**Small servo motor with attached cables**

**Who and why**
- We sell drives to builders of packaging and assembly machines. They need a small, quick motor that knows its position at power-up.
- Contract-built under our brand, 10,000 a year. Factory cost aim: €120 with cables.

**Performance**
- 0.44 kW at 5000 rpm; 1.3 N m at stall, 3.05 N m peak.
- Our drive gives 230 V three-phase, 5.5 A peak lasting, 15.5 A briefly.
- Rotor inertia up to 0.4 kg cm²; cogging up to 0.03 N m.
- Absolute position, 17 bits a turn, over RS-485 at 5 V. Turns are counted with power off, from the drive's 3.6 V battery.
- Air 0 to 40 °C. Continuous ratings hold on our black aluminium test plate, 203 × 203 × 6.35 mm.
- Axes are horizontal: no brake.

**Fit**
- Flange 60 mm square, pilot 50 h7 × 3 mm, four 5.5 mm holes on a 70 mm circle, M5 cap screws from behind.
- Shaft 12 h6, its tip 30 mm from the mounting face, keyway for a 4 mm key, M4 in the tip. Some customers add a 24 mm shaft seal.
- Shaft load 200 N radial, 20.5 mm from the mounting face, with 70 N pushing inward. Bearings last 15,000 h at full speed.
- At most 145 mm long with shaft, 50 mm from the axis to any side, 1.5 kg.
- Power and feedback cables, each at least 0.8 m, leave on one side and never rearward. They end in plastic circular connectors, size 13 nine-way and size 17 28-way. Each takes a 50 N pull.
- IP65, except shaft opening and connectors.

**Maker**
- A contract motor builder with machining, grinding, presswork, winding, painting and test; suppliers for castings, forgings, profiles, sheet metal, plastics, rubber, sintered parts, electronics and cable.

---

**What the ratings ask**

At 5000 rpm, or 524 rad/s, 440 W is 0.84 N m. Stall is harder on the winding: 1.3 N m from 5.5 A needs at least 0.236 N m per ampere. The shaft load acts 26 mm ahead of the front bearing's middle, so the front bearing will carry more than 200 N. The inertia limit rules out a fat rotor.

**A slim rotor inside twelve toothed coils**

I put surface magnets on a rotor 31.4 mm across and 42 mm long, inside a 32.2 mm stator bore. That leaves 0.4 mm of running clearance. Torque grows with D²L, inertia with D⁴L. I estimate 0.31 kg cm²; a rotor 20% fatter and shorter for the same torque would reach about 0.31 × 1.44 = 0.45, over the limit.

Eight poles and twelve slots take one coil on each tooth, with end turns only 3 mm high. A distributed winding needs 24 slots. At this bore their pitch is 4.2 mm, and a 2 mm mouth for the winding needle would take half of it.

**From amperes to torque**

Each coil has 270 turns of 0.224 mm wire. One wire runs through all twelve, from terminal pin to terminal pin, and a circuit-board ring joins them in delta, four in parallel. With an estimated 0.29 mWb in a tooth, 270 × 0.00029 × 419 gives 32.8 V peak between lines at 1000 rpm. That makes 1.5 × 32.8/√3/104.7 = 0.27 N m per ampere, or 1.49 N m at 5.5 A. At full speed the motor generates 164 V, against the supply's peak of 325 V.

The teeth are 4.2 mm wide and carry 0.29 mWb/(4.2 × 42 mm²) = 1.6 T. Behind the slots the back iron narrows to 2.1 mm. It carries 1/√3 of a tooth's flux, which makes about 1.9 T there. The steel is worked hard to stay within the 60 mm frame.

**Cogging, cured with one die**

Twelve slots and eight poles cog every 15°, so two magnet rows set 7.5° apart largely cancel. Skewed magnets are dear. Instead, the ribs that place the magnets stand 3.75° off their symmetrical places about the lamination's tab, and the rear half of the stack is turned over. The magnets' crown, R10, also widens the gap toward their edges.

**A tube between two shields**

A die-cast body in one piece with its front would save a joint. But with 3° of draft on the core, 56 mm of depth changes the radius by 2.9 mm, more than the 2.5 mm wall. So the body is a 6063-T6 extrusion, sawn and bored, clamped between A380 die-cast shields by four M3 × 65 screws. They have 5 mm of thread in the front shield. The body's corners are stepped back with an R5, which clears an M5 screw head by 0.4 mm.

The stator is 0.03 to 0.14 mm tight in the body. With an 80 K rise the aluminium grows away by 11e-6 × 55 × 80 = 0.05 mm, so retaining compound holds the stack, and a tab in a keyway backs it up.

Each joint has a 1 mm O-ring with 25% squeeze, outside the stator's keyway. In front, a 24 mm bore, 5 mm deep, takes the optional seal over a 14 mm step of the shaft.

**The shaft is held at the encoder end**

The bearings, a sealed 6002 in front and a sealed 6000 behind, stand 63 mm apart. The front one carries 200 × 89/63 = 283 N, the rear one 83 N plus 120 N along the axis, from the load and a 50 N wave washer. At 5000 rpm, with load ratings of 5.6 and 4.6 kN, this gives about 26,000 h in front and 20,000 h behind. A 608 behind would give about 11,000 h.

The rear bearing is the fixed one, bonded and held by circlips. Fixed in front, the shaft would carry the length errors of three housings into the encoder's 0.5 mm gap.

The shaft is 42CrMo4, turned and ground. At the keyway's inner end the load bends it by 200 N × 9.5 mm; on the 9.5 mm circle left under the keyway that is 23 MPa. With 18 MPa of shear from the peak torque it makes √(23² + 3 × 18²) = 39 MPa; tripled for the notch, that is 117 MPa, and 42CrMo4 endures over 300 MPa.

**An encoder that borrows the motor's bearings**

A self-contained encoder brings bearings and a flexible tether, and we would pay for both. The cost aim decides against it. Here a glass disc sits on a turned aluminium hub, and a shim sets its gap. A moulded PPS base pilots in the rear bearing's own seat and carries the LED and the board. Two magnetic latches and a ring magnet count turns on the battery, with no gears. The price is that the disc must be centred in each motor while the shaft turns.

The six feedback cores are soldered into the board, and a dab of epoxy steadies them. I expect about 103 °C there. That is 18 K above the rating of a JST GH plug, and the common 105 °C types would leave only 2 K over an estimate. The price is that a change of board takes a soldering iron.

**Two cables on one flat**

Both outlets sit on the same side. The power cable leaves straight forward. The feedback cap stands only 1.8 mm behind the power cap, so its cable leaves at 60° to the axis and passes beside it. Under each PA6-GF30 cap a nitrile grommet seals the cable and lines the slot for its cores. The caps land on hard heels, so the screws cannot overcrush the rubber. A brass ring crimped on each jacket bears on a rib in the cap and takes the pull before the cores do. The earth core has the most slack.

**Keeping 230 V off the metal**

Slot liners stand 2.2 mm out of both ends of the stack. Moulded PBT insulators cover the teeth, and the rear one carries the terminal pins. A polyester liner lies between these and the rear shield.

**What 10,000 a year pays for**

The two kinds of lamination add up to 1.68 million sheets a year, which justifies progressive dies. Both shields and the encoder cover are die-cast, with 0.6 mm left on the turned faces. Insulators, base and caps are moulded, and the caps need no slides. The brass balance plates are blanked and reamed. Liner and labels are cut with steel-rule dies. Bearings, magnets, O-rings, screws, pins, connectors and optical parts are bought.

**Closing a motor full of magnets**

The stator drops into the heated body from the rear. The rotor goes in with the rear shield already on it. Its 32 mm front bearing slides through the 32.2 mm bore and keeps the magnets off the teeth. The phase cores are soldered 25 mm short of home. Then come tie screws, power cap, encoder, cover and feedback cap. The feedback cores are led through the cover and its O-ring and soldered before the board goes on, so that no flux falls on the disc. For service the cover comes off with four screws. The cores end on the far side of the board from the outlet, which leaves slack to lift the cover.

**Check against the brief**

- Power, stall and peak torque: to be tested. Saturation will take part of the peak.
- Drive voltage and currents: suited by the figures above; to be tested.
- Inertia about 0.31 kg cm², cogging about 0.015 N m: estimates, to be tested.
- Heat on the test plate: to be tested. I expect about 120 °C in the winding and 103 °C at the board. The feedback cores soldered there are insulated for 150 °C, which leaves 150 − 103 = 47 K. The ratings of LED, photodiode array and controller have yet to be checked against 103 °C, and the seals' heat against nitrile's 100 °C. A bare plate would have to be about 305 mm square.
- Position and turn count: to be tested.
- Flange, shaft, screw access and seal seat: met in size (60 mm square, 5.5 mm holes on 70 mm, pilot 49.982 to 49.998 mm, shaft 12 h6 and 30 mm long, 0.4 mm beside the screw heads, 24 mm bore). General tolerances would leave ±0.1 mm on the keyway, where the key could rock, and ±0.2 mm on the seal's bore, where the seal could come loose. So the keyway is 4 N9, the bore H8, and the shaft's step under the seal h11.
- Shaft load and bearing life: met for the shaft's stress and for fatigue, 20,000 h at the worse bearing against 15,000 h. Grease life at this heat must be worked out from the bearing maker's data, and is to be tested.
- Length 128.5 mm of 145, 43 mm of 50 from the axis: met. Mass about 1.3 kg, to be weighed.
- Cables about 0.9 m for 0.8 m, their direction and connectors: met. Pull: to be tested.
- IP65: to be tested. The power grommet crosses the joint of body and shield, and relies on sealant there.
- Cost: not costed; quotes have to be summed against the €120 before dies are ordered. The bearingless encoder, the turned-over laminations, the extruded body and the slide-free caps serve it.

Weak spots that stay open: there is no thermal sensor, so the drive must model the heat; the buyer has yet to be asked whether it does. Without current the shaft coasts, and the manual must warn of it. At the tightest stator fit the body is stretched by up to 0.14/55 × 70,000 = 178 MPa on average, and by more over the keyway, where 1.9 mm of wall is left; 6063-T6 is sure of only 170 MPa, so it may yield there and elsewhere. The stack's ±0.04 mm has to be narrowed, or the alloy changed to 6082-T6 with 250 MPa, and the stress over the keyway calculated.

design.py (build123d, millimetres) builds the pieces and their assembly, and ends with product, the parts list, where each made piece names the folder of its shop programs. Its other words: bodies: what moves as one, the first standing still; joins: how the copies of a body hold; joints: a tree, each at 0 in the pose drawn; cables: drawn only; order: each copy with the way it comes from, and how far; show: about six seconds of the product at work; part_of: the larger machine; in_place: wound, tied or threaded where it sits; yearly: how many are made in a year; spec: the ratings, loads, sizes and flows of such a product; drives: what moves each axis; tools: tool points with their payload; tolerances: datums, sizes and fits that matter, by piece. Part 1 of 3:

FILE: design.py
"""Brushless AC servo motor: 60 mm flange, 0.44 kW, 5000 rpm, with an absolute encoder and two attached cables.

Pieces on the motor's axis are built about z, which points rearward, with +y toward the outlet caps.
A station (..._AT) is a distance behind the mounting face.
"""

import math
from functools import cache
from types import SimpleNamespace

from build123d import *


# Frame
FRAME = 60
HALF = FRAME / 2
STEP = 20  # the corners are stepped back to this, to reach the mounting screws
STEP_INNER_R = 5
STEP_OUTER_R = 2
FACE_R, FLANGE_R = 38, 42  # the joint faces and the mounting face are turned out to these, clear of the corners
TIE_XY = (17, 27)
TIE_HOLE = 3.4  # ISO 273 medium for M3
TIE_LEN = 65
DRAFT = 1.5  # die castings, outside
CORE_SLOPE = math.tan(math.radians(3))  # die castings, inside
STOCK = 0.6  # on the machined faces of the castings
LEAD_IN = 0.3
SLIP = 0.03  # play of the cover's pilot, a side
SPIGOT_PLAY = 0.04  # the middle of f6
PITCH = {2.5: 0.45, 3: 0.5, 4: 0.7}
POINT = math.tan(math.radians(31))  # depth of a 118 degree drill point, to its radius

# Front shield: IEC 60072 style flange, 50 h7 pilot and four holes on a 70 circle
FLANGE_T = 6
FLANGE_CLIP = 3.5
MOUNT_PCD = 70
MOUNT_HOLE = 5.5
PILOT_D = 50
PILOT_H = 3
BOSS_D = 27
BOSS_H = 7
SEAL_D = 24  # seat of the optional shaft seal
SEAL_AT = -2
THROAT_D = 18.5
EDGE_BREAK = 0.3  # on the cut edges that a hand meets: round the mounting face, its holes and the boss
FRONT_WALL_AT = 0.8
FRONT_HAUNCH = 4  # fills the pocket's corner behind the root of the pilot
FRONT_HUB_D, FRONT_HUB_AT = 37, 10.2  # it ends 3 short of the coils
FRONT_POCKET_D = 51.8
RIB_T, RIB_H = 2.4, 8
TIE_TAP = 5.8

# Body
BODY_AT = 11
BODY_LEN = 56
BORE = 55
FRONT_BORE = 54  # its step is the stator's stop
SPIGOT_LEN = 4
ORING_D, ORING_CORD = 56, 1  # it lies on a land of each shield, outside the stator's keyway
GLAND_D, GLAND_LEN = 57.5, 2.4  # 25% of squeeze
GLAND_MOUTH, GLAND_LEAD = 58.4, 0.7  # lead-in, wider than the ring on its land
STATOR_KEY_W, STATOR_KEY_TO = 3, 28.1  # keeps the stator from turning when the body is hot
LABEL_W, LABEL_H, LABEL_T, LABEL_R = 27.5, 20, 0.1, 0.5
LABEL_AT = 39.5

# Rear shield
REAR_AT = BODY_AT + BODY_LEN
REAR_LEN = 9.1
LUG_T = 4
BARREL_D = 59.8
PAD_W = 27.4
WEB_Z = 5
REAR_POCKET_D, REAR_POCKET_Z = 52.4, 4.3  # bored for the liner
SHIELD_LINER_T, SHIELD_LINER_H, SHIELD_LINER_SEAM = 0.25, 9, 0.5  # between the winding's terminals and the casting
REAR_HUB_D = 30.6
LIP_D, LIP_T = 22, 1.3
RIM_D, RIM_BORE, RIM_H = 53, 49.5, 2.4  # pilot of the cover
SLOT_L, SLOT_W, SLOT_DEPTH = 10.6, 3.6, 5.5  # way of the cores under each cap
EARTH_AT, EARTH_ANGLE, EARTH_TURN = 20, 30, -80  # the screw stands between two of the winding's terminals, and the barrel points away from them
SMALL_TAP, CAP_TAP = 4.7, 3.7  # depth of the M2.5 threads for the cover and the caps
SMALL_HOLE = 2.9

# Encoder cover
COVER_AT = REAR_AT + REAR_LEN
COVER_LEN = 22.4
COVER_D = 59.4
COVER_R = 3
COVER_BORE = 51.9
COVER_END_T = 2.2
COVER_GLAND_D, COVER_GLAND_DEPTH = 55.8, 0.75  # for an O-ring round the pilot, with 25% of squeeze
EAR_T = 4
EAR_XY = (27.2, 17.2)
PAD_LEN = 19.9

# Bearings 6002 and 6000, clearance C3 (bore, outside, width, outside of the inner ring)
FRONT_BEARING = (15, 32, 9, 20.4)
REAR_BEARING = (10, 26, 8, 15.1)
FRONT_BEARING_AT = 1
REAR_BEARING_AT = 64.5
CLIP_AT = REAR_BEARING_AT + REAR_BEARING[2]
WAVE_OD, WAVE_ID, WAVE_T, WAVE_HIGH = 31.6, 26.4, 0.4, 1.6  # 3.0 high when free
BORE_GROOVE_D, BORE_GROOVE_W = 27.2, 1.3  # DIN 472
SHAFT_GROOVE_D, SHAFT_GROOVE_W = 9.6, 1.1  # DIN 471

# Stator: 12 slots, a coil of 270 turns on each tooth, wound from terminal to terminal with one wire
SLOTS = 12
SHEETS = 84
SHEET_T = 0.5
STACK = SHEETS * SHEET_T
STACK_AT = 18.5
STATOR_D, STATOR_BAND = BORE + 0.1, 0.04  # shrink fit, and the blank's tolerance either way
STATOR_BORE = 32.2
TOOTH_W = 4.2
SHOE_AT, YOKE_AT = 17.2, 24.6  # ends of a tooth's flank, from the axis
SLOT_MOUTH = 2
SLOT_R = 0.4
PEG_AT, PEG_D, PEG_HOLE = 25.2, 1.5, 1.6
PEG_ANGLES = (45, 165, 195, 315)  # uneven, so that an end insulator goes on one way only
LINER_T, LINER_OUT = 0.2, 2.2  # it stands so far out of each end of the slot
FLAP_GAP, FLAP_TO = 0.96, 23.4  # the liner's two flaps are tucked in over the coils after winding
INSULATOR_D, INSULATOR_T, INSULATOR_H, TOOTH_COVER_T = 53.6, 1.5, 5.5, 2.3
CHEEK_T, CHEEK_W = 0.9, 6.6
TERMINAL_AT, TERMINAL_D, TERMINAL_LEN, TERMINAL_FLOOR, TERMINAL_HOLE = 24.3, 0.8, 6, 1.6, 1.1
STUD_T, STUD_W, STUD_H = 2, 3.4, 4.2  # carries a terminal pin, and holds the end turn from outside
COIL_FROM, COIL_TO = 17.5, 24.3
COIL_END = 3  # height of an end turn
COIL_GAP = 0.72  # half the way of the winding needle
WIRE_D = 0.25  # over the enamel
BOARD_T = 1.6
RING_AT = STACK_AT + STACK + INSULATOR_H
RING_D, RING_BORE = 51, 33
RING_KEY_W, RING_KEY_H, RING_KEY_SIDE, RING_NOTCH = 1.4, 1.2, 2, 2.4  # a lug beside the middle of one cheek clocks the ring
LEAD_AT, LEAD_HOLE = 19.8, 1.3
LEAD_ANGLES = {"V": 210, "W": 240, "U": 270}  # where each phase is soldered in, far enough round to leave slack

# Rotor: 8 poles
POLES = 8
SKEW = 7.5  # between the two rows of magnets: half a period of the cogging torque
CORE_D, CORE_BORE = 25.6, 14
CORE_BAND = 0.025  # the punched bore's tolerance either way, within which it grips the shaft
KEEPER_W, KEEPER_H = 1.2, 0.6  # ribs that place the magnets
CORE_HOLE, CORE_HOLE_AT = 2, 9.5
CORE_KEY_FLOOR, CORE_KEY_AT = 5.8, STACK_AT + 0.3  # a tab of each lamination runs in this keyway; its end is round about that station
TAB_PLAY, TAB_CLEAR = 0.2, 0.15  # across the tabs of stator and rotor, and at their tips
MAGNET_D, MAGNET_CROWN = 31, 10  # the crown's radius widens the air gap toward a magnet's edges
BAND_D = 31.4
GLUE = 0.05
PLATE_D, PLATE_T = 30, 2

# Shaft: 12 h6, keyway for a DIN 6885 key 4 x 4
SHAFT_D = 12
TIP_AT = -30
LAND_D, LAND_AT = 14, -7.5
KEY_W, KEY_DEPTH, KEY_LEN = 4, 2.5, 19
TIP_TAP, TIP_SINK = 10, 5.8
COLLAR_D = 17.5
CORE_SEAT_D = CORE_BORE + 0.05
ABUTMENT_D = 12.5
FRONT_GRIP, REAR_GRIP = 0.005, 0.004  # of the bearings, the middle of k5
STUB_D, STUB_AT, STUB_LEN, STUB_TAP, STUB_SINK = 8, 75.5, 7, 5.6, 3.8
STUB_GRIP = 0.01  # centres the encoder's hub
STUB_KEY_W, STUB_KEY_FLOOR, STUB_KEY_AT = 2.05, 2.8, 77.8  # keyway for the hub's pin
RELIEF_W, RELIEF_DEPTH = 1.1, 0.2  # run-out for the grinding wheel

# Encoder
BASE_AT = REAR_AT + REAR_LEN
ENCODER_TURN = 180  # the feedback cores end far from the cap, which leaves them slack for lifting the cover
BASE_H = 10.4
BASE_FOOT, BASE_WALL = 1.5, 1.5
BASE_D = 40
BASE_PILOT_H, BASE_PLAY = 1.4, 0.1
POST_D, POST_AT = 5.6, 21
POST_ANGLES = (50, 180, 310)  # uneven, so that base and board go on one way only
DOWEL_AT, DOWEL_ANGLES, DOWEL_D, DOWEL_HOLE, DOWEL_BOSS = 20.5, (20, 200), 2, 2.1, 3.2  # they place the board, by a hole and a slot
TRACK_AT = 15  # radius of the code tracks
DISC_D, DISC_BORE, DISC_T = 35, 12, 1
DISC_PLAY = 0.2  # room to centre the tracks on the running shaft before the glue sets
ARRAY_W, ARRAY_T, GRATING_T, DISC_GAP = 5, 0.9, 0.4, 0.5
ENCODER_AT = BASE_AT + BASE_H
ENCODER_D, ENCODER_BORE, ENCODER_FLAT, ENCODER_HOLE = 48, 8, 19.5, 2.7
DISC_AT = ENCODER_AT - ARRAY_T - GRATING_T - DISC_GAP - DISC_T
SHIM_D, SHIM_T = 14, 0.5  # DIN 988; picked from 0.2 to 0.8 to set the disc's gap
HUB_AT = STUB_AT + SHIM_T
HUB_NECK_D, HUB_FLANGE_D, HUB_FLANGE_T = 14, 20, 1.5
HUB_HOLE = 3.4
HUB_PIN_D, HUB_PIN_LEN, HUB_PIN_Z, HUB_PIN_HOLE = 2, 4, 2.5, 1.98
COUNT_MAGNET_D, COUNT_MAGNET_T = 12, 1
HUB_LEN = DISC_AT + DISC_T + COUNT_MAGNET_T - HUB_AT
SENSOR_AT, SENSOR_ANGLES = 8.5, (135, 225)  # bipolar latches, a quarter turn apart
SENSOR_W, SENSOR_T = 2.9, 1.2  # SOT-23, over its leads
LED_D, LED_H, LED_RIM, LED_RIM_T, LED_PITCH = 4.7, 5.2, 5.4, 0.3, 2.54  # TO-46 with a collimating lens
LED_LEG_AT, LED_HOLE, LED_SOCKET_H, LED_SOCKET_WALL = 22, 0.9, 4, 0.9
WAYS, WAY_PITCH, WAY_AT, WAY_HOLE = 6, 2, 17, 0.7  # the feedback cores are soldered in, since the board is too hot for a small plug

# Outlet caps: z up, about the slot that the cores go through; "plan" lists the corners, "lean" the slope of the side that follows each. The cable leaves by the first side
FOOT_T, FOOT_GAP = 0.9, 1.2  # the grommet's foot, and the cap's height over the motor
BEAD_FROM, BEAD_W, BEAD_H, BEAD_TAPER = 0.35, 0.9, 0.7, 18  # only this bead on the foot is squeezed, so that the cap bears little
BEAD_TILT = 0.6  # it rises from the screws toward the front, by as much as the cap bends
CAP_WALL, CAP_RIB, CAP_EAR, CAP_R = 1.6, 1.4, 1.8, 1.2
NOTCH_R = 2.8
HEEL_FROM, HEEL_INSET, HEEL_PLAY = 2.2, 0.15, 0.3  # the screws clamp the cap on two heels, which set the squeeze
GROMMET_LEN, GROMMET_BAND, GROMMET_SQUEEZE = 4.7, 2.4, 0.5
NECK_LEN, NECK_WALL = 3.8, 0.8  # the grommet lines the slot
NOSE_WALL = 1.2
CAP_RIB_AT = GROMMET_LEN + 0.1
STOP_AT, STOP_LEN, STOP_OUT, STOP_BITE = CAP_RIB_AT + CAP_RIB, 2.5, 0.7, 0.25  # a ring crimped on the jacket hands a pull to the cap's rib
FEEDBACK_TURN = 60  # the feedback cable passes beside the power cap
POWER_CAP = SimpleNamespace(at=69.9, plan=[(-14.5, -15), (14.5, -15), (14.5, 5.5), (-14.5, 5.5)], lean=[3, 15, 4, 15], height=11.8,
                            heading=0, cable=8, axis=4.6, arch=5.6, nose=3, screw=(11.5, 0), open_corner=False)
FEEDBACK_CAP = SimpleNamespace(at=90.2, plan=[(-13, -2.3), (-13 + 10.7 / math.tan(math.radians(FEEDBACK_TURN)), -13), (6, -13), (13, -6), (13, 5.5), (-13, 5.5)],
                               lean=[3, 4, 4, 4, 4, 4], height=10.4, heading=-FEEDBACK_TURN, cable=7, axis=4.1, arch=4.7, nose=0, screw=(10, 2.2), open_corner=True)

# Circular plastic connectors (CPC), sizes 13 and 17: z from the mating end toward the cable, the saddle at +y
FLANGE_AT, FLANGE_W, MOUTH_DEPTH, CLAMP_W, END_W, THREAD_LEN = 9.3, 2.4, 9, 4.8, 5, 6
POWER_PLUG = SimpleNamespace(length=60, nose=19.4, mouth=15.4, flange=26.6, flats=22, barrel=20.4, shell_at=25, shell=22, ribs=8, rib_len=11, neck=19.8, clamp=25.6,
                             end=18.6, bore=14.8, thread=19.05, grip=7, pin=1.57, rows=(3, 3, 3), pitch=(3.8, 3.8), used=(1, 2, 3, 5),  # 3/4-20 UNEF
                             at=(-18, 43, 84), aim=(-73, 82, -34), roll=70)
FEEDBACK_PLUG = SimpleNamespace(length=48, nose=24.6, mouth=20.4, flange=32, flats=28.6, barrel=25.6, shell_at=13.5, shell=27.2, ribs=10, rib_len=10, neck=21, clamp=25.6,
                                end=19.8, bore=15, thread=23.8, grip=7, pin=1, rows=(3, 4, 5, 4, 5, 4, 3), pitch=(3.2, 2.6), used=(6, 13, 14, 22, 23, 24),  # 15/16-20 UNEF
                                at=(46.5, 19.5, 71), aim=(-144, 65, 143), roll=90)
CLAMP_SCREW_X, CLAMP_SCREW_Y = 9.7, 3.4
CLAMP_SPLIT, SADDLE_TOP = 0.2, 8.5
PIN_AT, PIN_LEN = 2, 19
SLEEVE_LEN, SLEEVE_STEP, SLEEVE_D, SLEEVE_WALL, SLEEVE_SWAY = 35, 19, 9.2, 0.55, -2.6
POWER_CORE, FEEDBACK_CORE = 1.7, 0.9
CORE_BEND, LOOP_BEND = 5.2, 2.7  # of the power and the feedback cores
FEEDBACK_BEND = 22  # of the feedback cable round the power cap

# The cables as they are folded into a hank, from cap to connector
POWER_HANK = [
    (0.5, 44, 65), (16.5, 25, 64.5), (26, 10.5, 65), (29.5, 0.5, 64.5), (26.5, -23.5, 43.5), (25, -28, 40.5), (25.5, -36.5, 35.5), (34.5, -58, 16.5),
    (30, -67, 5.5), (27, -65.5, 6), (23.5, -60, 11), (20.5, -45.5, 24.5), (17, -30, 37), (20.5, -16, 44.5), (21, -1, 64), (18, 11, 69),
    (13, 20.5, 71.5), (7.5, 18, 70.5), (9, 10.5, 68.5), (13, -2, 63.5), (14.5, -11.5, 53.5), (16, -20.5, 49.5), (19, -29.5, 46), (19, -51, 30.5),
    (18.5, -58.5, 23), (11, -89.5, 4.5), (9.5, -94, 4.5), (3.5, -95, 8.5), (2, -92, 11.5), (2, -80, 20.5), (6.5, -40.5, 44), (6.5, -33.5, 49),
    (1.5, -26, 53.5), (-14, -2, 63.5), (-15, 12.5, 67.5), (-10, 25.5, 71), (0, 29, 73.5), (0, 21, 72), (-1, 16.5, 71), (-2, -3, 63),
    (8.5, -22.5, 49.5), (11, -37, 38), (10, -40.5, 35), (5, -63, 16), (3.5, -81.5, 7), (2.5, -86, 5.5), (-7, -90.5, 6), (-8, -88.5, 9.5),
    (-3, -71, 32.5), (4, -52, 47), (6.5, -42.5, 52.5), (5, -35.5, 61.5), (1.5, -13.5, 83.5), (-6, 2, 93), (-11, 11, 93.5)]
FEEDBACK_HANK = [
    (-11, 36.5, 64), (2, 13.5, 64), (7.5, -8, 62.5), (26.5, -27, 50), (27.5, -43.5, 39.5), (29.5, -67, 18.5), (29, -75.5, 12.5),
    (29, -83, 12.5), (29, -81.5, 18.5), (28.5, -77.5, 24.5), (24.5, -57.5, 39.5), (19.5, -40.5, 48), (17.5, -31.5, 53), (5, -15.5, 64.5), (1.5, -8, 69.5),
    (0, 10, 77), (1.5, 13, 78.5), (4.5, 13, 79), (9, 2, 73.5), (12, -10.5, 69), (19.5, -39, 57), (16.5, -55.5, 44.5), (16.5, -67, 35),
    (20, -84.5, 17.5), (27.5, -91.5, 8), (31.5, -90, 7.5), (36.5, -78, 13.5), (35.5, -66.5, 23), (27, -41.5, 49), (25, -36.5, 51), (24.5, -25.5, 60),
    (25, -8.5, 67.5), (15.5, 21.5, 78.5), (-6, 18.5, 77.5), (-10, 11, 73.5), (-8, -3.5, 69), (0, -20.5, 63), (9, -30.5, 57.5), (12.5, -38, 52),
    (13.5, -45.5, 44.5), (16, -60, 31.5), (21.5, -77.5, 14), (22.5, -84.5, 7), (21, -90.5, 4), (16, -89.5, 10), (11.5, -84.5, 16.5), (11.5, -50.5, 53),
    (12.5, -42, 58), (15, -28.5, 69), (27.5, -8, 75)]
HANK_TIE_AT, HANK_TIE_AIM, HANK_SIZE = (16.5, -36, 47), (-93, 123, 33), (34.6, 25)
SMALL_TIES = (8, 14)  # the points of the feedback cable that carry a small tie
SMALL_TIE_SIDE = Vector(-1, -1, 1)

CENTRED = (Align.CENTER, Align.CENTER, Align.MIN)


def polar(radius, angle):
    return radius * math.cos(math.radians(angle)), radius * math.sin(math.radians(angle))


def turned_by(point, angle):
    cos, sin = polar(1, angle)
    return point[0] * cos - point[1] * sin, point[0] * sin + point[1] * cos


def corners(x, y):
    return [(x, y), (-x, y), (-x, -y), (x, -y)]


def outline(points):
    """A closed outline; a third number rounds that corner."""
    with BuildSketch() as flat:
        Polygon(*[point[:2] for point in points], align=None)
        for x, y, *radius in points:
            if radius:
                fillet(flat.vertices().sort_by_distance((x, y, 0))[0], radius[0])
    return flat.sketch


def section(points):
    """A half section of (radius, z), to revolve."""
    return Plane.XZ * outline(points)


def drafted(sketch, start, end, angle=DRAFT):
    """The sketch raised from z = start to end, narrowing on the way by that angle."""
    with BuildPart() as solid:
        extrude(Plane.XY.offset(start) * sketch, amount=end - start)
        draft([face for face in solid.faces() if abs(face.normal_at().Z) < 0.5], Plane.XY.offset(start), angle)
    return solid.part


def drill_depth(d, depth):
    return depth + 1.6 * PITCH[d]


@cache
def tapped_hole(d, depth):
    """A blind metric thread and its core hole, from z = 0 downward."""
    core, floor = (d - PITCH[d]) / 2, drill_depth(d, depth)
    with BuildPart() as hole:
        revolve(section([(0, 0), (d / 2, 0), (d / 2, -depth), (core, -depth), (core, -floor), (0, -floor - core * POINT)]))
    return hole.part


def ring(outer, inner, height):
    with BuildPart() as part:
        with BuildSketch():
            Circle(outer / 2)
            Circle(inner / 2, mode=Mode.SUBTRACT)
        extrude(amount=height)
    return part.part


def frame_corners():
    quarter = [(HALF, -STEP, STEP_OUTER_R), (HALF, STEP, STEP_OUTER_R), (STEP, STEP, STEP_INNER_R)]
    return [(*turned_by(point, 90 * k), point[2]) for k in range(4) for point in quarter]


def top_face(z):
    """The flat under an outlet cap, with x across the motor."""
    return Plane((0, HALF, z), x_dir=(1, 0, 0), z_dir=(0, 1, 0))


# ---------------------------------------------------------------- housing

def spigot_contour(radius, face, way):
    """From the tip: the spigot, the O-ring's land, a shoulder that fills the gland's lead-in, and the joint face. Way is the spigot's direction along z."""
    end, land, shoulder = GLAND_LEN - LEAD_IN, ORING_D / 2, GLAND_D / 2 - 0.2
    points = [(radius - LEAD_IN, SPIGOT_LEN), (radius, SPIGOT_LEN - LEAD_IN), (radius, end + 0.1), (land, end - 0.2), (land, GLAND_LEAD),
              (shoulder, GLAND_LEAD), (shoulder, 0), (FACE_R, 0)]
    return [(r, face + way * z) for r, z in points]


def cast_spigot(face, way):
    """The same with its stock, from the root."""
    land = ORING_D / 2 + STOCK
    return [(r, face + way * z) for r, z in [(land + GLAND_LEAD, STOCK), (land, STOCK + GLAND_LEAD), (BORE / 2 + STOCK - 0.2, SPIGOT_LEN + STOCK)]]


FRONT_SEAT_R, FRONT_SEAT_AT = FRONT_BEARING[1] / 2 + 0.01, FRONT_BEARING_AT - WAVE_HIGH
PILOT_R, FRONT_SPIGOT_R, SPIGOT_R = PILOT_D / 2 - 0.005, (FRONT_BORE - SPIGOT_PLAY) / 2, (BORE - SPIGOT_PLAY) / 2
# Turned contours of the front shield, each from the end that the tool starts at
PILOT_CONTOUR = [(PILOT_R - LEAD_IN, -PILOT_H), (PILOT_R, -PILOT_H + LEAD_IN), (PILOT_R, 0), (FLANGE_R, 0)]
BOSS_BREAK = [(BOSS_D / 2 - EDGE_BREAK, -BOSS_H), (BOSS_D / 2 + EDGE_BREAK, -BOSS_H + 2 * EDGE_BREAK)]
SEAL_CONTOUR = [(SEAL_D / 2 + LEAD_IN, -BOSS_H), (SEAL_D / 2, -BOSS_H + LEAD_IN), (SEAL_D / 2, SEAL_AT), (THROAT_D / 2, SEAL_AT), (THROAT_D / 2, FRONT_SEAT_AT)]
FRONT_SPIGOT_CONTOUR = spigot_contour(FRONT_SPIGOT_R, BODY_AT, 1)
FRONT_SEAT_CONTOUR = [(FRONT_SEAT_R + 0.5, FRONT_HUB_AT), (FRONT_SEAT_R, FRONT_HUB_AT - 0.5), (FRONT_SEAT_R, FRONT_SEAT_AT), (THROAT_D / 2, FRONT_SEAT_AT)]


def front_pocket(top, face):
    """What is cored out round the bearing's hub, between four ribs."""
    pocket, hub, haunch = FRONT_POCKET_D / 2, FRONT_HUB_D / 2, FRONT_WALL_AT + FRONT_HAUNCH
    wall = pocket - (top - haunch) * CORE_SLOPE
    with BuildPart() as core:
        revolve(section([(pocket, top), (wall, haunch), (wall - FRONT_HAUNCH, FRONT_WALL_AT), (hub + (face - FRONT_WALL_AT) * CORE_SLOPE, FRONT_WALL_AT),
                         (hub - (top - face) * CORE_SLOPE, top)]))
        with BuildSketch(Plane.XY.offset(FRONT_WALL_AT)):
            with PolarLocations((pocket + hub) / 2, 4, start_angle=45):
                Rectangle(pocket - hub + 6, RIB_T + 2 * RIB_H * CORE_SLOPE)
        extrude(amount=RIB_H, taper=3, mode=Mode.SUBTRACT)
        fillet([edge for edge in core.edges() if edge.bounding_box().max.Z < face], 0.8)
    return core.part


@cache
def front_shield_casting():
    top, face, hub_end = BODY_AT + SPIGOT_LEN + STOCK, BODY_AT + STOCK, FRONT_HUB_AT + STOCK
    pilot, seat, throat, seal = PILOT_D / 2 + STOCK, FRONT_SEAT_R - STOCK + 0.2, THROAT_D / 2 - STOCK, SEAL_D / 2 - STOCK
    with BuildPart() as casting:
        with BuildSketch(mode=Mode.PRIVATE) as flange:
            Rectangle(FRAME, FRAME)
            chamfer(flange.vertices(), FLANGE_CLIP)
        add(drafted(flange.sketch, -STOCK, FLANGE_T))
        add(drafted(outline(frame_corners()), -STOCK, face))
        revolve(section([(0, -BOSS_H - STOCK), (BOSS_D / 2, -BOSS_H - STOCK), (BOSS_D / 2 + 0.25, -PILOT_H, 0.5), (pilot, -PILOT_H), (pilot + 0.15, -STOCK, 0.8),
                         (pilot + 1.2, -STOCK), (0, 0)]))  # pilot and seal boss
        revolve(section([(FRONT_HUB_D / 2 + 1, BODY_AT), *cast_spigot(BODY_AT, 1), (FRONT_HUB_D / 2 + 1, top)]))
        add(front_pocket(top, hub_end), mode=Mode.SUBTRACT)
        revolve(section([(0, face), (FRONT_HUB_D / 2 + 1, face), (FRONT_HUB_D / 2 + 1, hub_end), (seat, hub_end), (seat - 0.6, FRONT_SEAT_AT + STOCK, 1),
                         (throat + 0.1, FRONT_SEAT_AT + STOCK), (throat, -STOCK), (throat + 0.15, SEAL_AT - STOCK), (seal - 0.2, SEAL_AT - STOCK, 0.8),
                         (seal + 0.15, -BOSS_H - STOCK), (0, -BOSS_H - STOCK)]), mode=Mode.SUBTRACT)
    return casting.part


def make_front_shield():
    far, near = BODY_AT + SPIGOT_LEN + 2, -BOSS_H - 2
    with BuildPart() as shield:
        add(front_shield_casting())
        revolve(section([*PILOT_CONTOUR, (FLANGE_R, near), (PILOT_CONTOUR[0][0], near)]), mode=Mode.SUBTRACT)
        revolve(section([(0, near), (BOSS_BREAK[-1][0], near), *BOSS_BREAK[::-1], *SEAL_CONTOUR, (0, FRONT_SEAT_AT)]), mode=Mode.SUBTRACT)
        revolve(section([(0, far), (FACE_R, far), *FRONT_SPIGOT_CONTOUR[::-1], (FRONT_HUB_D / 2 + 1, BODY_AT + SPIGOT_LEN), (FRONT_HUB_D / 2 + 1, FRONT_HUB_AT),
                         *FRONT_SEAT_CONTOUR, (0, FRONT_SEAT_AT)]), mode=Mode.SUBTRACT)
        with Locations((0, 0, FLANGE_T)):
            with PolarLocations(MOUNT_PCD / 2, 4, start_angle=45):
                Hole(MOUNT_HOLE / 2)
        mounting_face = shield.faces().sort_by_distance((HALF - 2, 0, 0))[0]
        chamfer([edge for edge in mounting_face.edges() if edge.center().length > PILOT_R + 1], EDGE_BREAK)
        with Locations(*[(x, y, BODY_AT) for x, y in corners(*TIE_XY)]):
            add(tapped_hole(3, TIE_TAP), mode=Mode.SUBTRACT)
    return shield.part


# Bored contour of the body, from the rear end to the front
BODY_CONTOUR = [(GLAND_MOUTH / 2, BODY_LEN), (GLAND_D / 2, BODY_LEN - GLAND_LEAD), (GLAND_D / 2, BODY_LEN - GLAND_LEN), (BORE / 2 + LEAD_IN, BODY_LEN - GLAND_LEN),
                (BORE / 2, BODY_LEN - GLAND_LEN - LEAD_IN), (BORE / 2, STACK_AT - BODY_AT), (FRONT_BORE / 2, STACK_AT - BODY_AT), (FRONT_BORE / 2, GLAND_LEN + LEAD_IN),
                (FRONT_BORE / 2 + LEAD_IN, GLAND_LEN), (GLAND_D / 2, GLAND_LEN), (GLAND_D / 2, GLAND_LEAD), (GLAND_MOUTH / 2, 0)]


def make_body():
    with BuildPart() as body:
        extrude(outline(frame_corners()), amount=BODY_LEN)
        revolve(section([(0, BODY_LEN), *BODY_CONTOUR, (0, 0)]), mode=Mode.SUBTRACT)
        Box(STATOR_KEY_TO, STATOR_KEY_W, BODY_LEN, align=(Align.MIN, Align.CENTER, Align.MIN), mode=Mode.SUBTRACT)
        with Locations(*corners(*TIE_XY)):
            Hole(TIE_HOLE / 2)
    return body.part


REAR_SEAT_R, REAR_SEAT_Z, CLIP_Z = REAR_BEARING[1] / 2 + 0.01, REAR_BEARING_AT - REAR_AT, CLIP_AT - REAR_AT
RIM_R, RIM_TOP = (RIM_D - 2 * SLIP) / 2, REAR_LEN + RIM_H
ENCODER_POSTS = [polar(POST_AT, angle + ENCODER_TURN) for angle in POST_ANGLES]
EARTH_XY = polar(EARTH_AT, EARTH_ANGLE)
# Turned contours of the rear shield
REAR_SPIGOT_CONTOUR = spigot_contour(SPIGOT_R, 0, -1)
REAR_POCKET_CONTOUR = [(REAR_POCKET_D / 2 + LEAD_IN, -SPIGOT_LEN), (REAR_POCKET_D / 2, -SPIGOT_LEN + LEAD_IN), (REAR_POCKET_D / 2, REAR_POCKET_Z), (REAR_POCKET_D / 2 - 2 * STOCK, REAR_POCKET_Z)]
RIM_CONTOUR = [(RIM_R - LEAD_IN, RIM_TOP), (RIM_R, RIM_TOP - LEAD_IN), (RIM_R, REAR_LEN), (FACE_R, REAR_LEN)]
REAR_SEAT_CONTOUR = [(RIM_BORE / 2, RIM_TOP), (RIM_BORE / 2, REAR_LEN), (REAR_SEAT_R + LEAD_IN, REAR_LEN), (REAR_SEAT_R, REAR_LEN - LEAD_IN), (REAR_SEAT_R, REAR_SEAT_Z),
                     (LIP_D / 2, REAR_SEAT_Z), (LIP_D / 2, REAR_SEAT_Z - LIP_T)]


def pad_stock(width):
    """The cast flat under a cap, with its stock for milling."""
    return outline([(-width / 2, HALF - 4.5), (width / 2, HALF - 4.5), (width / 2, HALF + 0.9, 0.8), (-width / 2, HALF + 0.9, 0.8)])


@cache
def rear_shield_casting():
    face, top = REAR_LEN + STOCK, RIM_TOP + STOCK
    tip, lip, pocket, hub = -SPIGOT_LEN - STOCK, REAR_SEAT_Z - LIP_T, REAR_POCKET_D / 2 - STOCK + 0.2, REAR_HUB_D / 2
    notch = TIE_XY[0] - PAD_W / 2
    with BuildPart() as casting:
        add(drafted(outline(frame_corners()), -STOCK, LUG_T))
        with BuildSketch(mode=Mode.PRIVATE) as back:
            Circle(BARREL_D / 2)
            RectangleRounded(FRAME, 2 * STEP, STEP_OUTER_R)
            fillet([v for v in back.vertices() if abs(abs(v.Y) - STEP) < 0.01 and abs(v.X) < HALF - 2 * STEP_OUTER_R], 3)
            Rectangle(PAD_W + 1, FRAME)
            with Locations(*corners(TIE_XY[0] + notch, TIE_XY[1] + notch)):
                RectangleRounded(4 * notch, 4 * notch, notch, mode=Mode.SUBTRACT)  # room for the tie screws' heads
        add(drafted(back.sketch, -STOCK, face))
        add(drafted(pad_stock(PAD_W - 0.4), -STOCK, face))
        revolve(section([(0, 0), *cast_spigot(0, -1), (hub + 2, tip), (hub + 2, lip), (0, lip)]))
        inner, outer = RIM_BORE / 2 - STOCK, RIM_R + STOCK
        revolve(section([(inner - 1, face), (RIM_R, REAR_LEN), (outer + 1, face), (outer, face, 0.6), (outer - 0.15, top), (inner + 0.15, top), (inner, face, 0.6)]))  # pilot of the cover
        revolve(section([(pocket, tip), (pocket - (WEB_Z - tip) * CORE_SLOPE, WEB_Z, 0.6), (hub + (WEB_Z - lip) * CORE_SLOPE, WEB_Z, 1.2), (hub, lip), (hub, tip)]), mode=Mode.SUBTRACT)
        revolve(section([(0, face), (REAR_SEAT_R - STOCK + 0.2, face), (REAR_SEAT_R - STOCK - 0.4, REAR_SEAT_Z + STOCK, 0.8), (LIP_D / 2 - STOCK + 0.15, REAR_SEAT_Z + STOCK),
                         (LIP_D / 2 - STOCK, lip), (0, lip)]), mode=Mode.SUBTRACT)
    return casting.part


def cap_seat(cap, z):
    """What is cut for an outlet cap: its flat, the slot for the cores and two threads."""
    with BuildPart() as cut:
        with BuildSketch(top_face(z)):
            Rectangle(FRAME, FRAME)
        extrude(amount=2)
        with BuildSketch(top_face(z)):
            SlotOverall(SLOT_L, SLOT_W)
        extrude(amount=-SLOT_DEPTH)
        with Locations(top_face(z)):
            with Locations(*[(side * cap.screw[0], -cap.screw[1]) for side in (-1, 1)]):
                add(tapped_hole(2.5, CAP_TAP))
    return cut.part


def make_rear_shield():
    far, near = RIM_TOP + 2, -SPIGOT_LEN - 2
    with BuildPart() as shield:
        add(rear_shield_casting())
        revolve(section([*REAR_POCKET_CONTOUR[::-1], *REAR_SPIGOT_CONTOUR, (FACE_R, near), (REAR_POCKET_CONTOUR[-1][0], near)]), mode=Mode.SUBTRACT)
        revolve(section([(0, far), (FACE_R, far), *RIM_CONTOUR[::-1], *REAR_SEAT_CONTOUR, (0, REAR_SEAT_Z - LIP_T)]), mode=Mode.SUBTRACT)
        with Locations((0, 0, CLIP_Z)):
            Cylinder(BORE_GROOVE_D / 2, BORE_GROOVE_W, align=CENTRED, mode=Mode.SUBTRACT)
        with Locations(*[(x, y, LUG_T) for x, y in corners(*TIE_XY)]):
            Hole(TIE_HOLE / 2, LUG_T + 1)
        with Locations(*[(x, y, REAR_LEN) for x, y in corners(*EAR_XY)]):
            add(tapped_hole(2.5, SMALL_TAP), mode=Mode.SUBTRACT)
        with Locations(*[(x, y, REAR_LEN) for x, y in ENCODER_POSTS]):
            Hole(2.5 / 2, REAR_LEN - WEB_Z + 1)  # M2.5, for the encoder
        with Locations((*EARTH_XY, REAR_LEN)):
            Hole(3 / 2, REAR_LEN - WEB_Z + 1)  # M3, for the earth screw
        add(cap_seat(POWER_CAP, POWER_CAP.at - REAR_AT), mode=Mode.SUBTRACT)
    return shield.part


SHIELD_LINER_AT = REAR_AT + REAR_POCKET_Z - SHIELD_LINER_H
SHIELD_LINER_R = (REAR_POCKET_D - GLUE) / 2 - SHIELD_LINER_T
# The notch for the power cores is smaller than their slot, so that it bares no metal
LINER_NOTCH_W, LINER_NOTCH_Z = SLOT_L - 1.2, POWER_CAP.at - SLOT_W / 2 + 0.6 - SHIELD_LINER_AT


def make_shield_liner():
    with BuildPart() as liner:
        add(ring(2 * (SHIELD_LINER_R + SHIELD_LINER_T), 2 * SHIELD_LINER_R, SHIELD_LINER_H))
        Box(SHIELD_LINER_SEAM, HALF, SHIELD_LINER_H, align=(Align.CENTER, Align.MAX, Align.MIN), mode=Mode.SUBTRACT)
        with BuildSketch(top_face(LINER_NOTCH_Z + SHIELD_LINER_H / 2)):
            RectangleRounded(LINER_NOTCH_W, SHIELD_LINER_H, 1)
        extrude(amount=-HALF, mode=Mode.SUBTRACT)
    return liner.part


# Bored contour of the cover. Its face lands on the shield, so the gland's depth alone sets the O-ring's squeeze
COVER_CONTOUR = [(COVER_GLAND_D / 2, 0), (COVER_GLAND_D / 2, COVER_GLAND_DEPTH), (RIM_D / 2 + 0.2, COVER_GLAND_DEPTH), (RIM_D / 2, COVER_GLAND_DEPTH + 0.2),
                 (RIM_D / 2, RIM_H + 0.5), (COVER_BORE / 2 - 1, RIM_H + 0.5)]


def ears():
    return outline([(x, y, STEP_OUTER_R) for x, y in corners(COVER_D / 2 + 0.1, STEP - 0.2)])


@cache
def cover_casting():
    floor, bore = COVER_LEN - COVER_END_T, COVER_BORE / 2
    with BuildPart() as casting:
        revolve(section([(0, -STOCK), (COVER_D / 2, -STOCK), (COVER_D / 2 - (COVER_LEN + STOCK) * math.tan(math.radians(DRAFT)), COVER_LEN, COVER_R), (0, COVER_LEN)]))
        add(drafted(ears(), -STOCK, EAR_T))
        add(drafted(pad_stock(PAD_W - 0.6), -STOCK, PAD_LEN))
        revolve(section([(0, -STOCK), (bore, -STOCK), (bore - (floor + STOCK) * CORE_SLOPE * 0.75, floor, 1.5), (0, floor)]), mode=Mode.SUBTRACT)
    return casting.part


def make_encoder_cover():
    with BuildPart() as cover:
        add(cover_casting())
        revolve(section([(FACE_R, 0), *COVER_CONTOUR, (COVER_CONTOUR[-1][0], -2), (FACE_R, -2)]), mode=Mode.SUBTRACT)
        with Locations(*[(x, y, EAR_T) for x, y in corners(*EAR_XY)]):
            Hole(SMALL_HOLE / 2, EAR_T + 1)
        add(cap_seat(FEEDBACK_CAP, FEEDBACK_CAP.at - COVER_AT), mode=Mode.SUBTRACT)
    return cover.part


def make_label():
    with BuildPart() as label:
        with BuildSketch():
            RectangleRounded(LABEL_W, LABEL_H, LABEL_R)
        extrude(amount=LABEL_T)
    return label.part


# ---------------------------------------------------------------- stator

HALF_PITCH = 180 / SLOTS
SLOT_ANGLES = [k * 360 / SLOTS for k in range(SLOTS)]
TOOTH_ANGLES = [angle + HALF_PITCH for angle in SLOT_ANGLES]
PEGS = [polar(PEG_AT, angle) for angle in PEG_ANGLES]
TERMINALS = [polar(TERMINAL_AT, angle) for angle in TOOTH_ANGLES]
RING_KEY = turned_by((SHOE_AT - CHEEK_T / 2, RING_KEY_SIDE), HALF_PITCH)


def slot_wall(mouth, ends, inset=0):
    """One slot's wall about +x. From each side of a mouth of that width it runs on to x = ends; inset moves it into the slot."""
    shoe, yoke, flank, r = SHOE_AT + inset, YOKE_AT - inset, TOOTH_W / 2 + inset, SLOT_R - inset
    cos, sin = polar(1, HALF_PITCH)
    tip = (shoe * sin - mouth / 2) / cos
    half = [(ends, -mouth / 2), turned_by((shoe, tip), -HALF_PITCH), (*turned_by((shoe, flank), -HALF_PITCH), r), (*turned_by((yoke, flank), -HALF_PITCH), r)]
    return [*half, (yoke / cos, 0, r), *[(x, -y, *rest) for x, y, *rest in half[::-1]]]


def slot_outline():
    return slot_wall(SLOT_MOUTH, STATOR_BORE / 2 - 1.5)


def make_stator_lamination():
    with BuildPart() as sheet:
        with BuildSketch():
            Circle(STATOR_D / 2)
            RectangleRounded(STATOR_KEY_TO - TAB_CLEAR, STATOR_KEY_W - TAB_PLAY, 0.25, align=(Align.MIN, Align.CENTER))
            Circle(STATOR_BORE / 2, mode=Mode.SUBTRACT)
            with PolarLocations(0, SLOTS):
                add(outline(slot_outline()), mode=Mode.SUBTRACT)
            with Locations(*PEGS):
                Circle(PEG_HOLE / 2, mode=Mode.SUBTRACT)
        extrude(amount=SHEET_T)
    return sheet.part


def make_slot_liner():
    """It covers the slot's whole wall, and its flaps part the two coils and close the mouth."""
    with BuildPart() as liner:
        extrude(outline(slot_wall(FLAP_GAP, FLAP_TO) + slot_wall(FLAP_GAP + 2 * LINER_T, FLAP_TO, LINER_T)[::-1]), amount=STACK + 2 * LINER_OUT, dir=(0, 0, 1))
    return liner.part


def tooth_cover():
    """What lies on the end of one tooth, about +x."""
    cheek = SHOE_AT - CHEEK_T / 2
    with BuildPart() as cover:
        with Locations((cheek, 0, 0)):
            Box(TERMINAL_AT + STUD_T / 2 - cheek, TOOTH_W, TOOTH_COVER_T, align=(Align.MIN, Align.CENTER, Align.MIN))
        fillet(cover.edges().filter_by(Axis.X).group_by(Axis.Z)[-1], 0.3)  # the wire bends over these edges
        with BuildSketch():
            with Locations((cheek, 0)):
                Rectangle(CHEEK_T, CHEEK_W)
        extrude(amount=INSULATOR_H, taper=0.5)  # holds the end turn from inside, and carries the connection ring
        with BuildSketch(Plane.XY.offset(TOOTH_COVER_T)):
            with Locations((TERMINAL_AT, 0)):
                Rectangle(STUD_T, STUD_W)
        extrude(amount=STUD_H - TOOTH_COVER_T, taper=1)
    return cover.part


def make_end_insulator():
    with BuildPart() as insulator:
        with BuildSketch():
            Circle(INSULATOR_D / 2)
            RegularPolygon(YOKE_AT, SLOTS, major_radius=False, mode=Mode.SUBTRACT)
        extrude(amount=INSULATOR_T)
        with PolarLocations(0, SLOTS, start_angle=HALF_PITCH):
            add(tooth_cover())
        with Locations(*[(x, y, STUD_H) for x, y in TERMINALS]):
            Hole(TERMINAL_D / 2, STUD_H - TERMINAL_FLOOR)  # only the pin's knurl bites, so that the stud doesn't crack
        with Locations(Location((*RING_KEY, INSULATOR_H), HALF_PITCH)):
            Box(CHEEK_T - 0.1, RING_KEY_W, RING_KEY_H, align=CENTRED)
        with Locations(*[(x, y, -2) for x, y in PEGS]):
            Cone(PEG_D / 2 - 0.1, PEG_D / 2, 2, align=CENTRED)
    return insulator.part


def make_pin(d, length):
    with BuildPart() as pin:
        Cylinder(d / 2, length, align=CENTRED)
        chamfer(pin.edges().filter_by(GeomType.CIRCLE), d / 10)
    return pin.part


def make_coil():
    """It starts at its own tooth's terminal and finishes at the next one's."""
    window, length = TOOTH_W + 2 * LINER_T, STACK + 2 * TOOTH_COVER_T
    gathered, wrap = TERMINAL_AT - STUD_T / 2 - GLUE, 2 * WIRE_D
    start = [(gathered - WIRE_D, 0), (TERMINAL_AT, 0)]
    finish = [(gathered - WIRE_D, STUD_W / 2), polar(TERMINAL_AT + WIRE_D, HALF_PITCH), polar(TERMINAL_AT, 2 * HALF_PITCH)]
    with BuildPart() as coil:
        for radius in (COIL_FROM, COIL_TO):
            with BuildSketch(Plane.YZ.offset(radius)):
                side = radius * math.tan(math.radians(HALF_PITCH)) - COIL_GAP
                RectangleRounded(2 * side, length + 2 * COIL_END, side - window / 2 + LINER_T)
        loft(ruled=True)
        with BuildSketch(Plane.YZ):
            RectangleRounded(window, length, LINER_T)
        extrude(amount=BORE / 2, mode=Mode.SUBTRACT)
        for side in (-1, 1):  # the turns draw in as they leave the slot, to pass inside the studs
            extrude(section([(COIL_TO, side * STACK / 2), (gathered, side * length / 2), (gathered, side * STACK), (COIL_TO + 1, side * STACK), (COIL_TO + 1, side * STACK / 2)]),
                    amount=HALF, both=True, mode=Mode.SUBTRACT)
        for k, lead in enumerate((start, finish)):
            z = STACK / 2 + STUD_H + GLUE + k * (wrap + GLUE)
            with BuildSketch(Plane.XY.offset(z)):
                for a, b in zip(lead, lead[1:]):
                    SlotCenterPoint((Vector(a) + Vector(b)) / 2, b, WIRE_D)
            extrude(amount=WIRE_D)
            with Locations((*lead[-1], z)):  # two turns round the pin
                Cylinder(TERMINAL_D / 2 + WIRE_D, wrap, align=CENTRED)
                Cylinder(TERMINAL_D / 2 + GLUE / 2, wrap, align=CENTRED, mode=Mode.SUBTRACT)
    return coil.part


def lead_hole(phase):
    return polar(LEAD_AT, LEAD_ANGLES[phase])


def make_connection_ring():
    with BuildPart() as board:
        add(ring(RING_D, RING_BORE, BOARD_T))
        with Locations(RING_KEY):
            Hole(RING_NOTCH / 2)
        with Locations(*TERMINALS):
            Hole(TERMINAL_HOLE / 2)
        with Locations(*map(lead_hole, LEAD_ANGLES)):
            Hole(LEAD_HOLE / 2)
    return board.part


# ---------------------------------------------------------------- rotor

COLLAR_AT, CORE_FROM, CORE_TO = FRONT_BEARING_AT + FRONT_BEARING[2], STACK_AT - PLATE_T, STACK_AT + STACK + PLATE_T

FRONT_JOURNAL, REAR_JOURNAL, STUB_SEAT = FRONT_BEARING[0] + FRONT_GRIP, REAR_BEARING[0] + REAR_GRIP, STUB_D + STUB_GRIP
END_AT = STUB_AT + STUB_LEN
# Steps of the shaft from each end to the collar: (diameter, where it starts)
FRONT_STEPS = [(SHAFT_D, TIP_AT), (LAND_D, LAND_AT), (FRONT_JOURNAL, FRONT_BEARING_AT - 0.5), (COLLAR_D, COLLAR_AT)]
REAR_STEPS = [(STUB_SEAT, END_AT), (REAR_JOURNAL, STUB_AT), (ABUTMENT_D, REAR_BEARING_AT), (CORE_SEAT_D, CORE_TO + 0.5), (COLLAR_D, CORE_FROM)]
# Grooves: (diameter, front edge)
RELIEFS = [(SHAFT_D - 2 * RELIEF_DEPTH, LAND_AT - RELIEF_W), (FRONT_BEARING[0] - 2 * RELIEF_DEPTH, COLLAR_AT - RELIEF_W), (CORE_BORE - 2 * RELIEF_DEPTH, CORE_FROM),
           (REAR_BEARING[0] - 2 * RELIEF_DEPTH, REAR_BEARING_AT), (STUB_D - 2 * RELIEF_DEPTH, STUB_AT)]


def stepped(steps, way):
    """The contour over those steps, each with a lead-in; way is the direction along z."""
    points = []
    for (d, start), following in zip(steps, [*steps[1:], None]):
        edge = LEAD_IN if points else 0.5
        points += [(d / 2 - edge, start), (d / 2, start + way * edge)] + ([(d / 2, following[1])] if following else [])
    return points


def make_shaft():
    with BuildPart() as shaft:
        revolve(section([(0, TIP_AT), *stepped(FRONT_STEPS, 1), *stepped(REAR_STEPS, -1)[::-1], (0, END_AT)]))
        for d, z in [*RELIEFS, (SHAFT_GROOVE_D, CLIP_AT)]:
            with Locations((0, 0, z)):
                add(ring(d + 1, d, RELIEF_W), mode=Mode.SUBTRACT)
        with BuildSketch(Plane((0, SHAFT_D / 2, TIP_AT), x_dir=(0, 0, 1), z_dir=(0, 1, 0))):
            SlotOverall(2 * KEY_LEN, KEY_W)
        extrude(amount=-KEY_DEPTH, mode=Mode.SUBTRACT)
        for width, floor, start, end in ((KEY_W, CORE_KEY_FLOOR, CORE_KEY_AT, CLIP_AT), (STUB_KEY_W, STUB_KEY_FLOOR, STUB_KEY_AT, END_AT)):
            with BuildSketch(Plane((0, floor, (start + end) / 2), x_dir=(0, 0, 1), z_dir=(0, 1, 0))):
                SlotCenterToCenter(end - start, width)
            extrude(amount=KEY_DEPTH, mode=Mode.SUBTRACT)
        with Locations(Location((0, 0, TIP_AT), (180, 0, 0))):
            add(tapped_hole(4, TIP_TAP), mode=Mode.SUBTRACT)
        with Locations((0, 0, TIP_AT)):
            Cone(TIP_SINK / 2, 0, TIP_SINK / 2, align=CENTRED, mode=Mode.SUBTRACT)
        with Locations((0, 0, END_AT)):
            add(tapped_hole(3, STUB_TAP), mode=Mode.SUBTRACT)
            Cone(0, STUB_SINK / 2, STUB_SINK / 2, align=(Align.CENTER, Align.CENTER, Align.MAX), mode=Mode.SUBTRACT)
    return shaft.part


def make_rotor_lamination():
    """The keepers stand half the skew off the tab, so that the rear half of the stack, turned over, is skewed to the front half."""
    with BuildPart() as sheet:
        with BuildSketch():
            Circle(CORE_D / 2)
            with PolarLocations(CORE_D / 2, POLES, start_angle=180 / POLES + SKEW / 2):
                RectangleRounded(2 * KEEPER_H, KEEPER_W, 0.25)
            Circle(CORE_BORE / 2, mode=Mode.SUBTRACT)
            with Locations((0, CORE_KEY_FLOOR + TAB_CLEAR)):
                RectangleRounded(KEY_W - TAB_PLAY, 2, 0.25, align=(Align.CENTER, Align.MIN))
            with PolarLocations(CORE_HOLE_AT, POLES):
                Circle(CORE_HOLE / 2, mode=Mode.SUBTRACT)
        extrude(amount=SHEET_T)
    return sheet.part


def make_balance_plate():
    return ring(PLATE_D, CORE_BORE, PLATE_T)


def make_magnet():
    gap = KEEPER_W / 2 + 2 * GLUE
    apex = gap / math.sin(math.pi / POLES)
    x, y = polar(MAGNET_D, 180 / POLES)
    with BuildPart() as magnet:
        with BuildSketch():
            with Locations((MAGNET_D / 2 - MAGNET_CROWN, 0)):
                Circle(MAGNET_CROWN)
            Circle(CORE_D / 2 + GLUE, mode=Mode.SUBTRACT)
            Polygon((apex, 0), (apex + x, -y), (apex + x, y), align=None, mode=Mode.INTERSECT)
        extrude(amount=STACK / 2 - 2 * GLUE)
    return magnet.part


def make_magnet_band():
    return ring(BAND_D, MAGNET_D + GLUE, STACK)


# ---------------------------------------------------------------- encoder

HUB_BORE_LEN, DISC_SEAT_R, DISC_SEAT_Z = STUB_LEN + 0.2, (DISC_BORE - DISC_PLAY) / 2, DISC_AT - HUB_AT
BASE_PILOT_R = REAR_SEAT_R - BASE_PLAY / 2
DOWELS = [polar(DOWEL_AT, angle) for angle in DOWEL_ANGLES]
# Turned contour of the hub, from its rear end
HUB_CONTOUR = [(STUB_D / 2 - 0.2, HUB_LEN), (STUB_D / 2, HUB_LEN - 0.2), (STUB_D / 2, HUB_LEN - COUNT_MAGNET_T), (DISC_SEAT_R - 0.2, HUB_LEN - COUNT_MAGNET_T),
               (DISC_SEAT_R, HUB_LEN - COUNT_MAGNET_T - 0.2), (DISC_SEAT_R, DISC_SEAT_Z), (HUB_FLANGE_D / 2, DISC_SEAT_Z), (HUB_FLANGE_D / 2, DISC_SEAT_Z - HUB_FLANGE_T),
               (HUB_NECK_D / 2, DISC_SEAT_Z - HUB_FLANGE_T), (HUB_NECK_D / 2, LEAD_IN), (HUB_NECK_D / 2 - LEAD_IN, 0)]
HUB_PIN = Plane((0, HUB_NECK_D / 2, HUB_PIN_Z), x_dir=(1, 0, 0), z_dir=(0, -1, 0))


def make_encoder_hub():
    with BuildPart() as hub:
        revolve(section([(HUB_HOLE / 2, HUB_LEN), *HUB_CONTOUR, (STUB_D / 2 + LEAD_IN, 0), (STUB_D / 2, LEAD_IN), (STUB_D / 2, HUB_BORE_LEN), (HUB_HOLE / 2, HUB_BORE_LEN)]))
        with Locations(HUB_PIN):
            Cylinder(HUB_PIN_HOLE / 2, HUB_PIN_LEN, align=CENTRED, mode=Mode.SUBTRACT)
    return hub.part


def make_encoder_shim():
    return ring(SHIM_D, STUB_D + 0.06, SHIM_T)


def make_encoder_base():
    floor, pilot, socket = BASE_FOOT + BASE_WALL, BASE_PILOT_R, LED_D / 2 + LED_SOCKET_WALL
    posts = [polar(POST_AT, angle) for angle in POST_ANGLES]
    with BuildPart() as base:
        revolve(section([(pilot - BASE_WALL, -BASE_PILOT_H), (pilot - LEAD_IN, -BASE_PILOT_H), (pilot, -BASE_PILOT_H + LEAD_IN), (pilot, BASE_FOOT, 0.5), (BASE_D / 2, BASE_FOOT),
                         (BASE_D / 2 - 0.15, BASE_H), (BASE_D / 2 - BASE_WALL + 0.15, BASE_H), (BASE_D / 2 - BASE_WALL, floor, 0.5), (pilot - BASE_WALL - 0.1, floor)]))
        with Locations(*posts):
            Cone(POST_D / 2 - 0.05, POST_D / 2, BASE_FOOT, align=CENTRED)  # feet
            with Locations((0, 0, BASE_FOOT)):
                Cone(POST_D / 2, POST_D / 2 - 0.15, BASE_H - BASE_FOOT, align=CENTRED)
            Cone(SMALL_HOLE / 2 + 0.05, SMALL_HOLE / 2 - 0.1, BASE_H, align=CENTRED, mode=Mode.SUBTRACT)
        with Locations(*DOWELS):
            add(dowel())
        with BuildSketch(mode=Mode.PRIVATE) as plan:
            with Locations((TRACK_AT, 0)):
                Circle(socket)
                Rectangle((BASE_D - BASE_WALL) / 2 - TRACK_AT, 2 * socket, align=(Align.MIN, Align.CENTER))
        add(drafted(plan.sketch, BASE_FOOT, BASE_FOOT + LED_SOCKET_H, 1))  # socket of the LED, joined to the wall
        with Locations((TRACK_AT, 0, -BASE_PILOT_H)):
            Cylinder(LED_RIM / 2 + GLUE, BASE_PILOT_H + BASE_FOOT + LED_RIM_T, align=CENTRED, mode=Mode.SUBTRACT)
            Cylinder(LED_D / 2 + GLUE, BASE_H, align=CENTRED, mode=Mode.SUBTRACT)
    return base.part


def dowel():
    """A boss up to the board, and its peg."""
    top = BASE_H + BOARD_T
    with BuildPart() as part:
        revolve(section([(0, BASE_FOOT), (DOWEL_BOSS / 2, BASE_FOOT), (DOWEL_BOSS / 2 - 0.15, BASE_H), (DOWEL_D / 2, BASE_H), (DOWEL_D / 2, top - LEAD_IN), (DOWEL_D / 2 - LEAD_IN, top), (0, top)]))
    return part.part


def make_encoder_board():
    with BuildPart() as board:
        with BuildSketch():
            Circle(ENCODER_D / 2)
            with Locations((0, ENCODER_FLAT)):
                Rectangle(ENCODER_D, ENCODER_D, align=(Align.CENTER, Align.MIN), mode=Mode.SUBTRACT)
            Circle(ENCODER_BORE / 2, mode=Mode.SUBTRACT)
            with Locations(*[polar(POST_AT, angle) for angle in POST_ANGLES]):
                Circle(ENCODER_HOLE / 2, mode=Mode.SUBTRACT)
            with Locations((LED_LEG_AT, -LED_PITCH / 2), (LED_LEG_AT, LED_PITCH / 2)):
                Circle(LED_HOLE / 2, mode=Mode.SUBTRACT)
            with Locations((0, WAY_AT)):
                with GridLocations(WAY_PITCH, 1, WAYS, 1):
                    Circle(WAY_HOLE / 2, mode=Mode.SUBTRACT)
            with Locations(DOWELS[0]):
                Circle(DOWEL_HOLE / 2, mode=Mode.SUBTRACT)
            with Locations(DOWELS[1]):
                SlotOverall(DOWEL_HOLE + 1, DOWEL_HOLE, rotation=DOWEL_ANGLES[1], mode=Mode.SUBTRACT)
        extrude(amount=BOARD_T)
    return board.part


def make_code_disc():
    return ring(DISC_D, DISC_BORE, DISC_T)


def make_count_magnet():
    return ring(COUNT_MAGNET_D, STUB_D + GLUE, COUNT_MAGNET_T)


def make_chip(width, thickness):
    with BuildPart() as part:
        Box(width, width, thickness, align=CENTRED)
    return part.part


def make_led():
    leg, low = 0.45, -0.9
    with BuildPart() as led:
        revolve(section([(0, 0), (LED_RIM / 2, 0), (LED_RIM / 2, LED_RIM_T), (LED_D / 2, LED_RIM_T), (LED_D / 2, LED_H, LED_D / 3), (0, LED_H)]))
        reach, top = LED_LEG_AT - TRACK_AT, BASE_H - BASE_FOOT + BOARD_T + 0.8
        formed = section([(-leg / 2, 0), (-leg / 2, low), (reach + leg / 2, low, 0.8), (reach + leg / 2, top), (reach - leg / 2, top), (reach - leg / 2, low + leg, 0.35),
                          (leg / 2, low + leg), (leg / 2, 0)])  # the legs are formed round the disc, up to the board
        for side in (-1, 1):
            extrude(Pos(0, side * LED_PITCH / 2) * formed, amount=leg / 2, both=True)
    return led.part


# ---------------------------------------------------------------- cable outlets

def hood(cap, inset=0):
    """A cap's outer shape or, with an inset, the room under it."""
    with BuildPart() as solid:
        with BuildSketch():
            add(outline(cap.plan))
            if inset:
                offset(amount=-inset, kind=Kind.INTERSECTION)
        extrude(amount=cap.height - inset)
        for a, b, lean in zip(cap.plan, cap.plan[1:] + cap.plan[:1], cap.lean):
            outward = Vector(b[1] - a[1], a[0] - b[0]).normalized()
            draft(max(solid.faces(), key=lambda face: face.normal_at().dot(outward)), Plane.XY, lean)
    return solid.part


def softened(solid, radius):
    """All edges rounded but those at the foot."""
    with BuildPart() as part:
        add(solid)
        fillet([edge for edge in part.edges() if edge.center().Z > 0.1], radius)
    return part.part


def exit_plane(cap):
    """The middle of the side that the cable leaves by; its normal points out."""
    x, y = turned_by((0, -1), cap.heading)
    return Plane((Vector(cap.plan[0]) + Vector(cap.plan[1])) / 2, x_dir=(-y, x, 0), z_dir=(x, y, 0))


def arch(cap, radius, below=0):
    """Round the cable's axis, and down to so far below the cap's foot."""
    flare = radius + (cap.axis + below) * CORE_SLOPE
    with BuildSketch() as shape:
        with BuildLine():
            Polyline((-radius, cap.axis), (-flare, -below), (flare, -below), (radius, cap.axis))
            ThreePointArc((radius, cap.axis), (0, cap.axis + radius), (-radius, cap.axis))
        make_face()
    return exit_plane(cap) * shape.sketch


def screw_notch(cap, side, grow=0):
    """The plan of the room for one screw's head."""
    x, y, r = *cap.screw, NOTCH_R + grow
    rear = y + 12 if cap.open_corner or grow else y + r
    return outline([(side * (x - r), y - r, r - 0.05), (side * (x + 8), y - r), (side * (x + 8), rear), (side * (x - r), rear, r - 0.05)])


def heel(cap, side, grow=0):
    """The plan of the foot that one screw clamps: from before the screw to the cap's rear corner."""
    (x, y), (edge, rear) = cap.screw, [max(values) for values in zip(*cap.plan)]
    start, end = HEEL_FROM + grow, 2 if grow else -HEEL_INSET
    return outline([(side * (x - start), y - start, 1 + grow), (side * (edge + end), y - start, 0.5), (side * (edge + end), rear + end, CAP_R), (side * (x - start), rear + end, 0.5)])
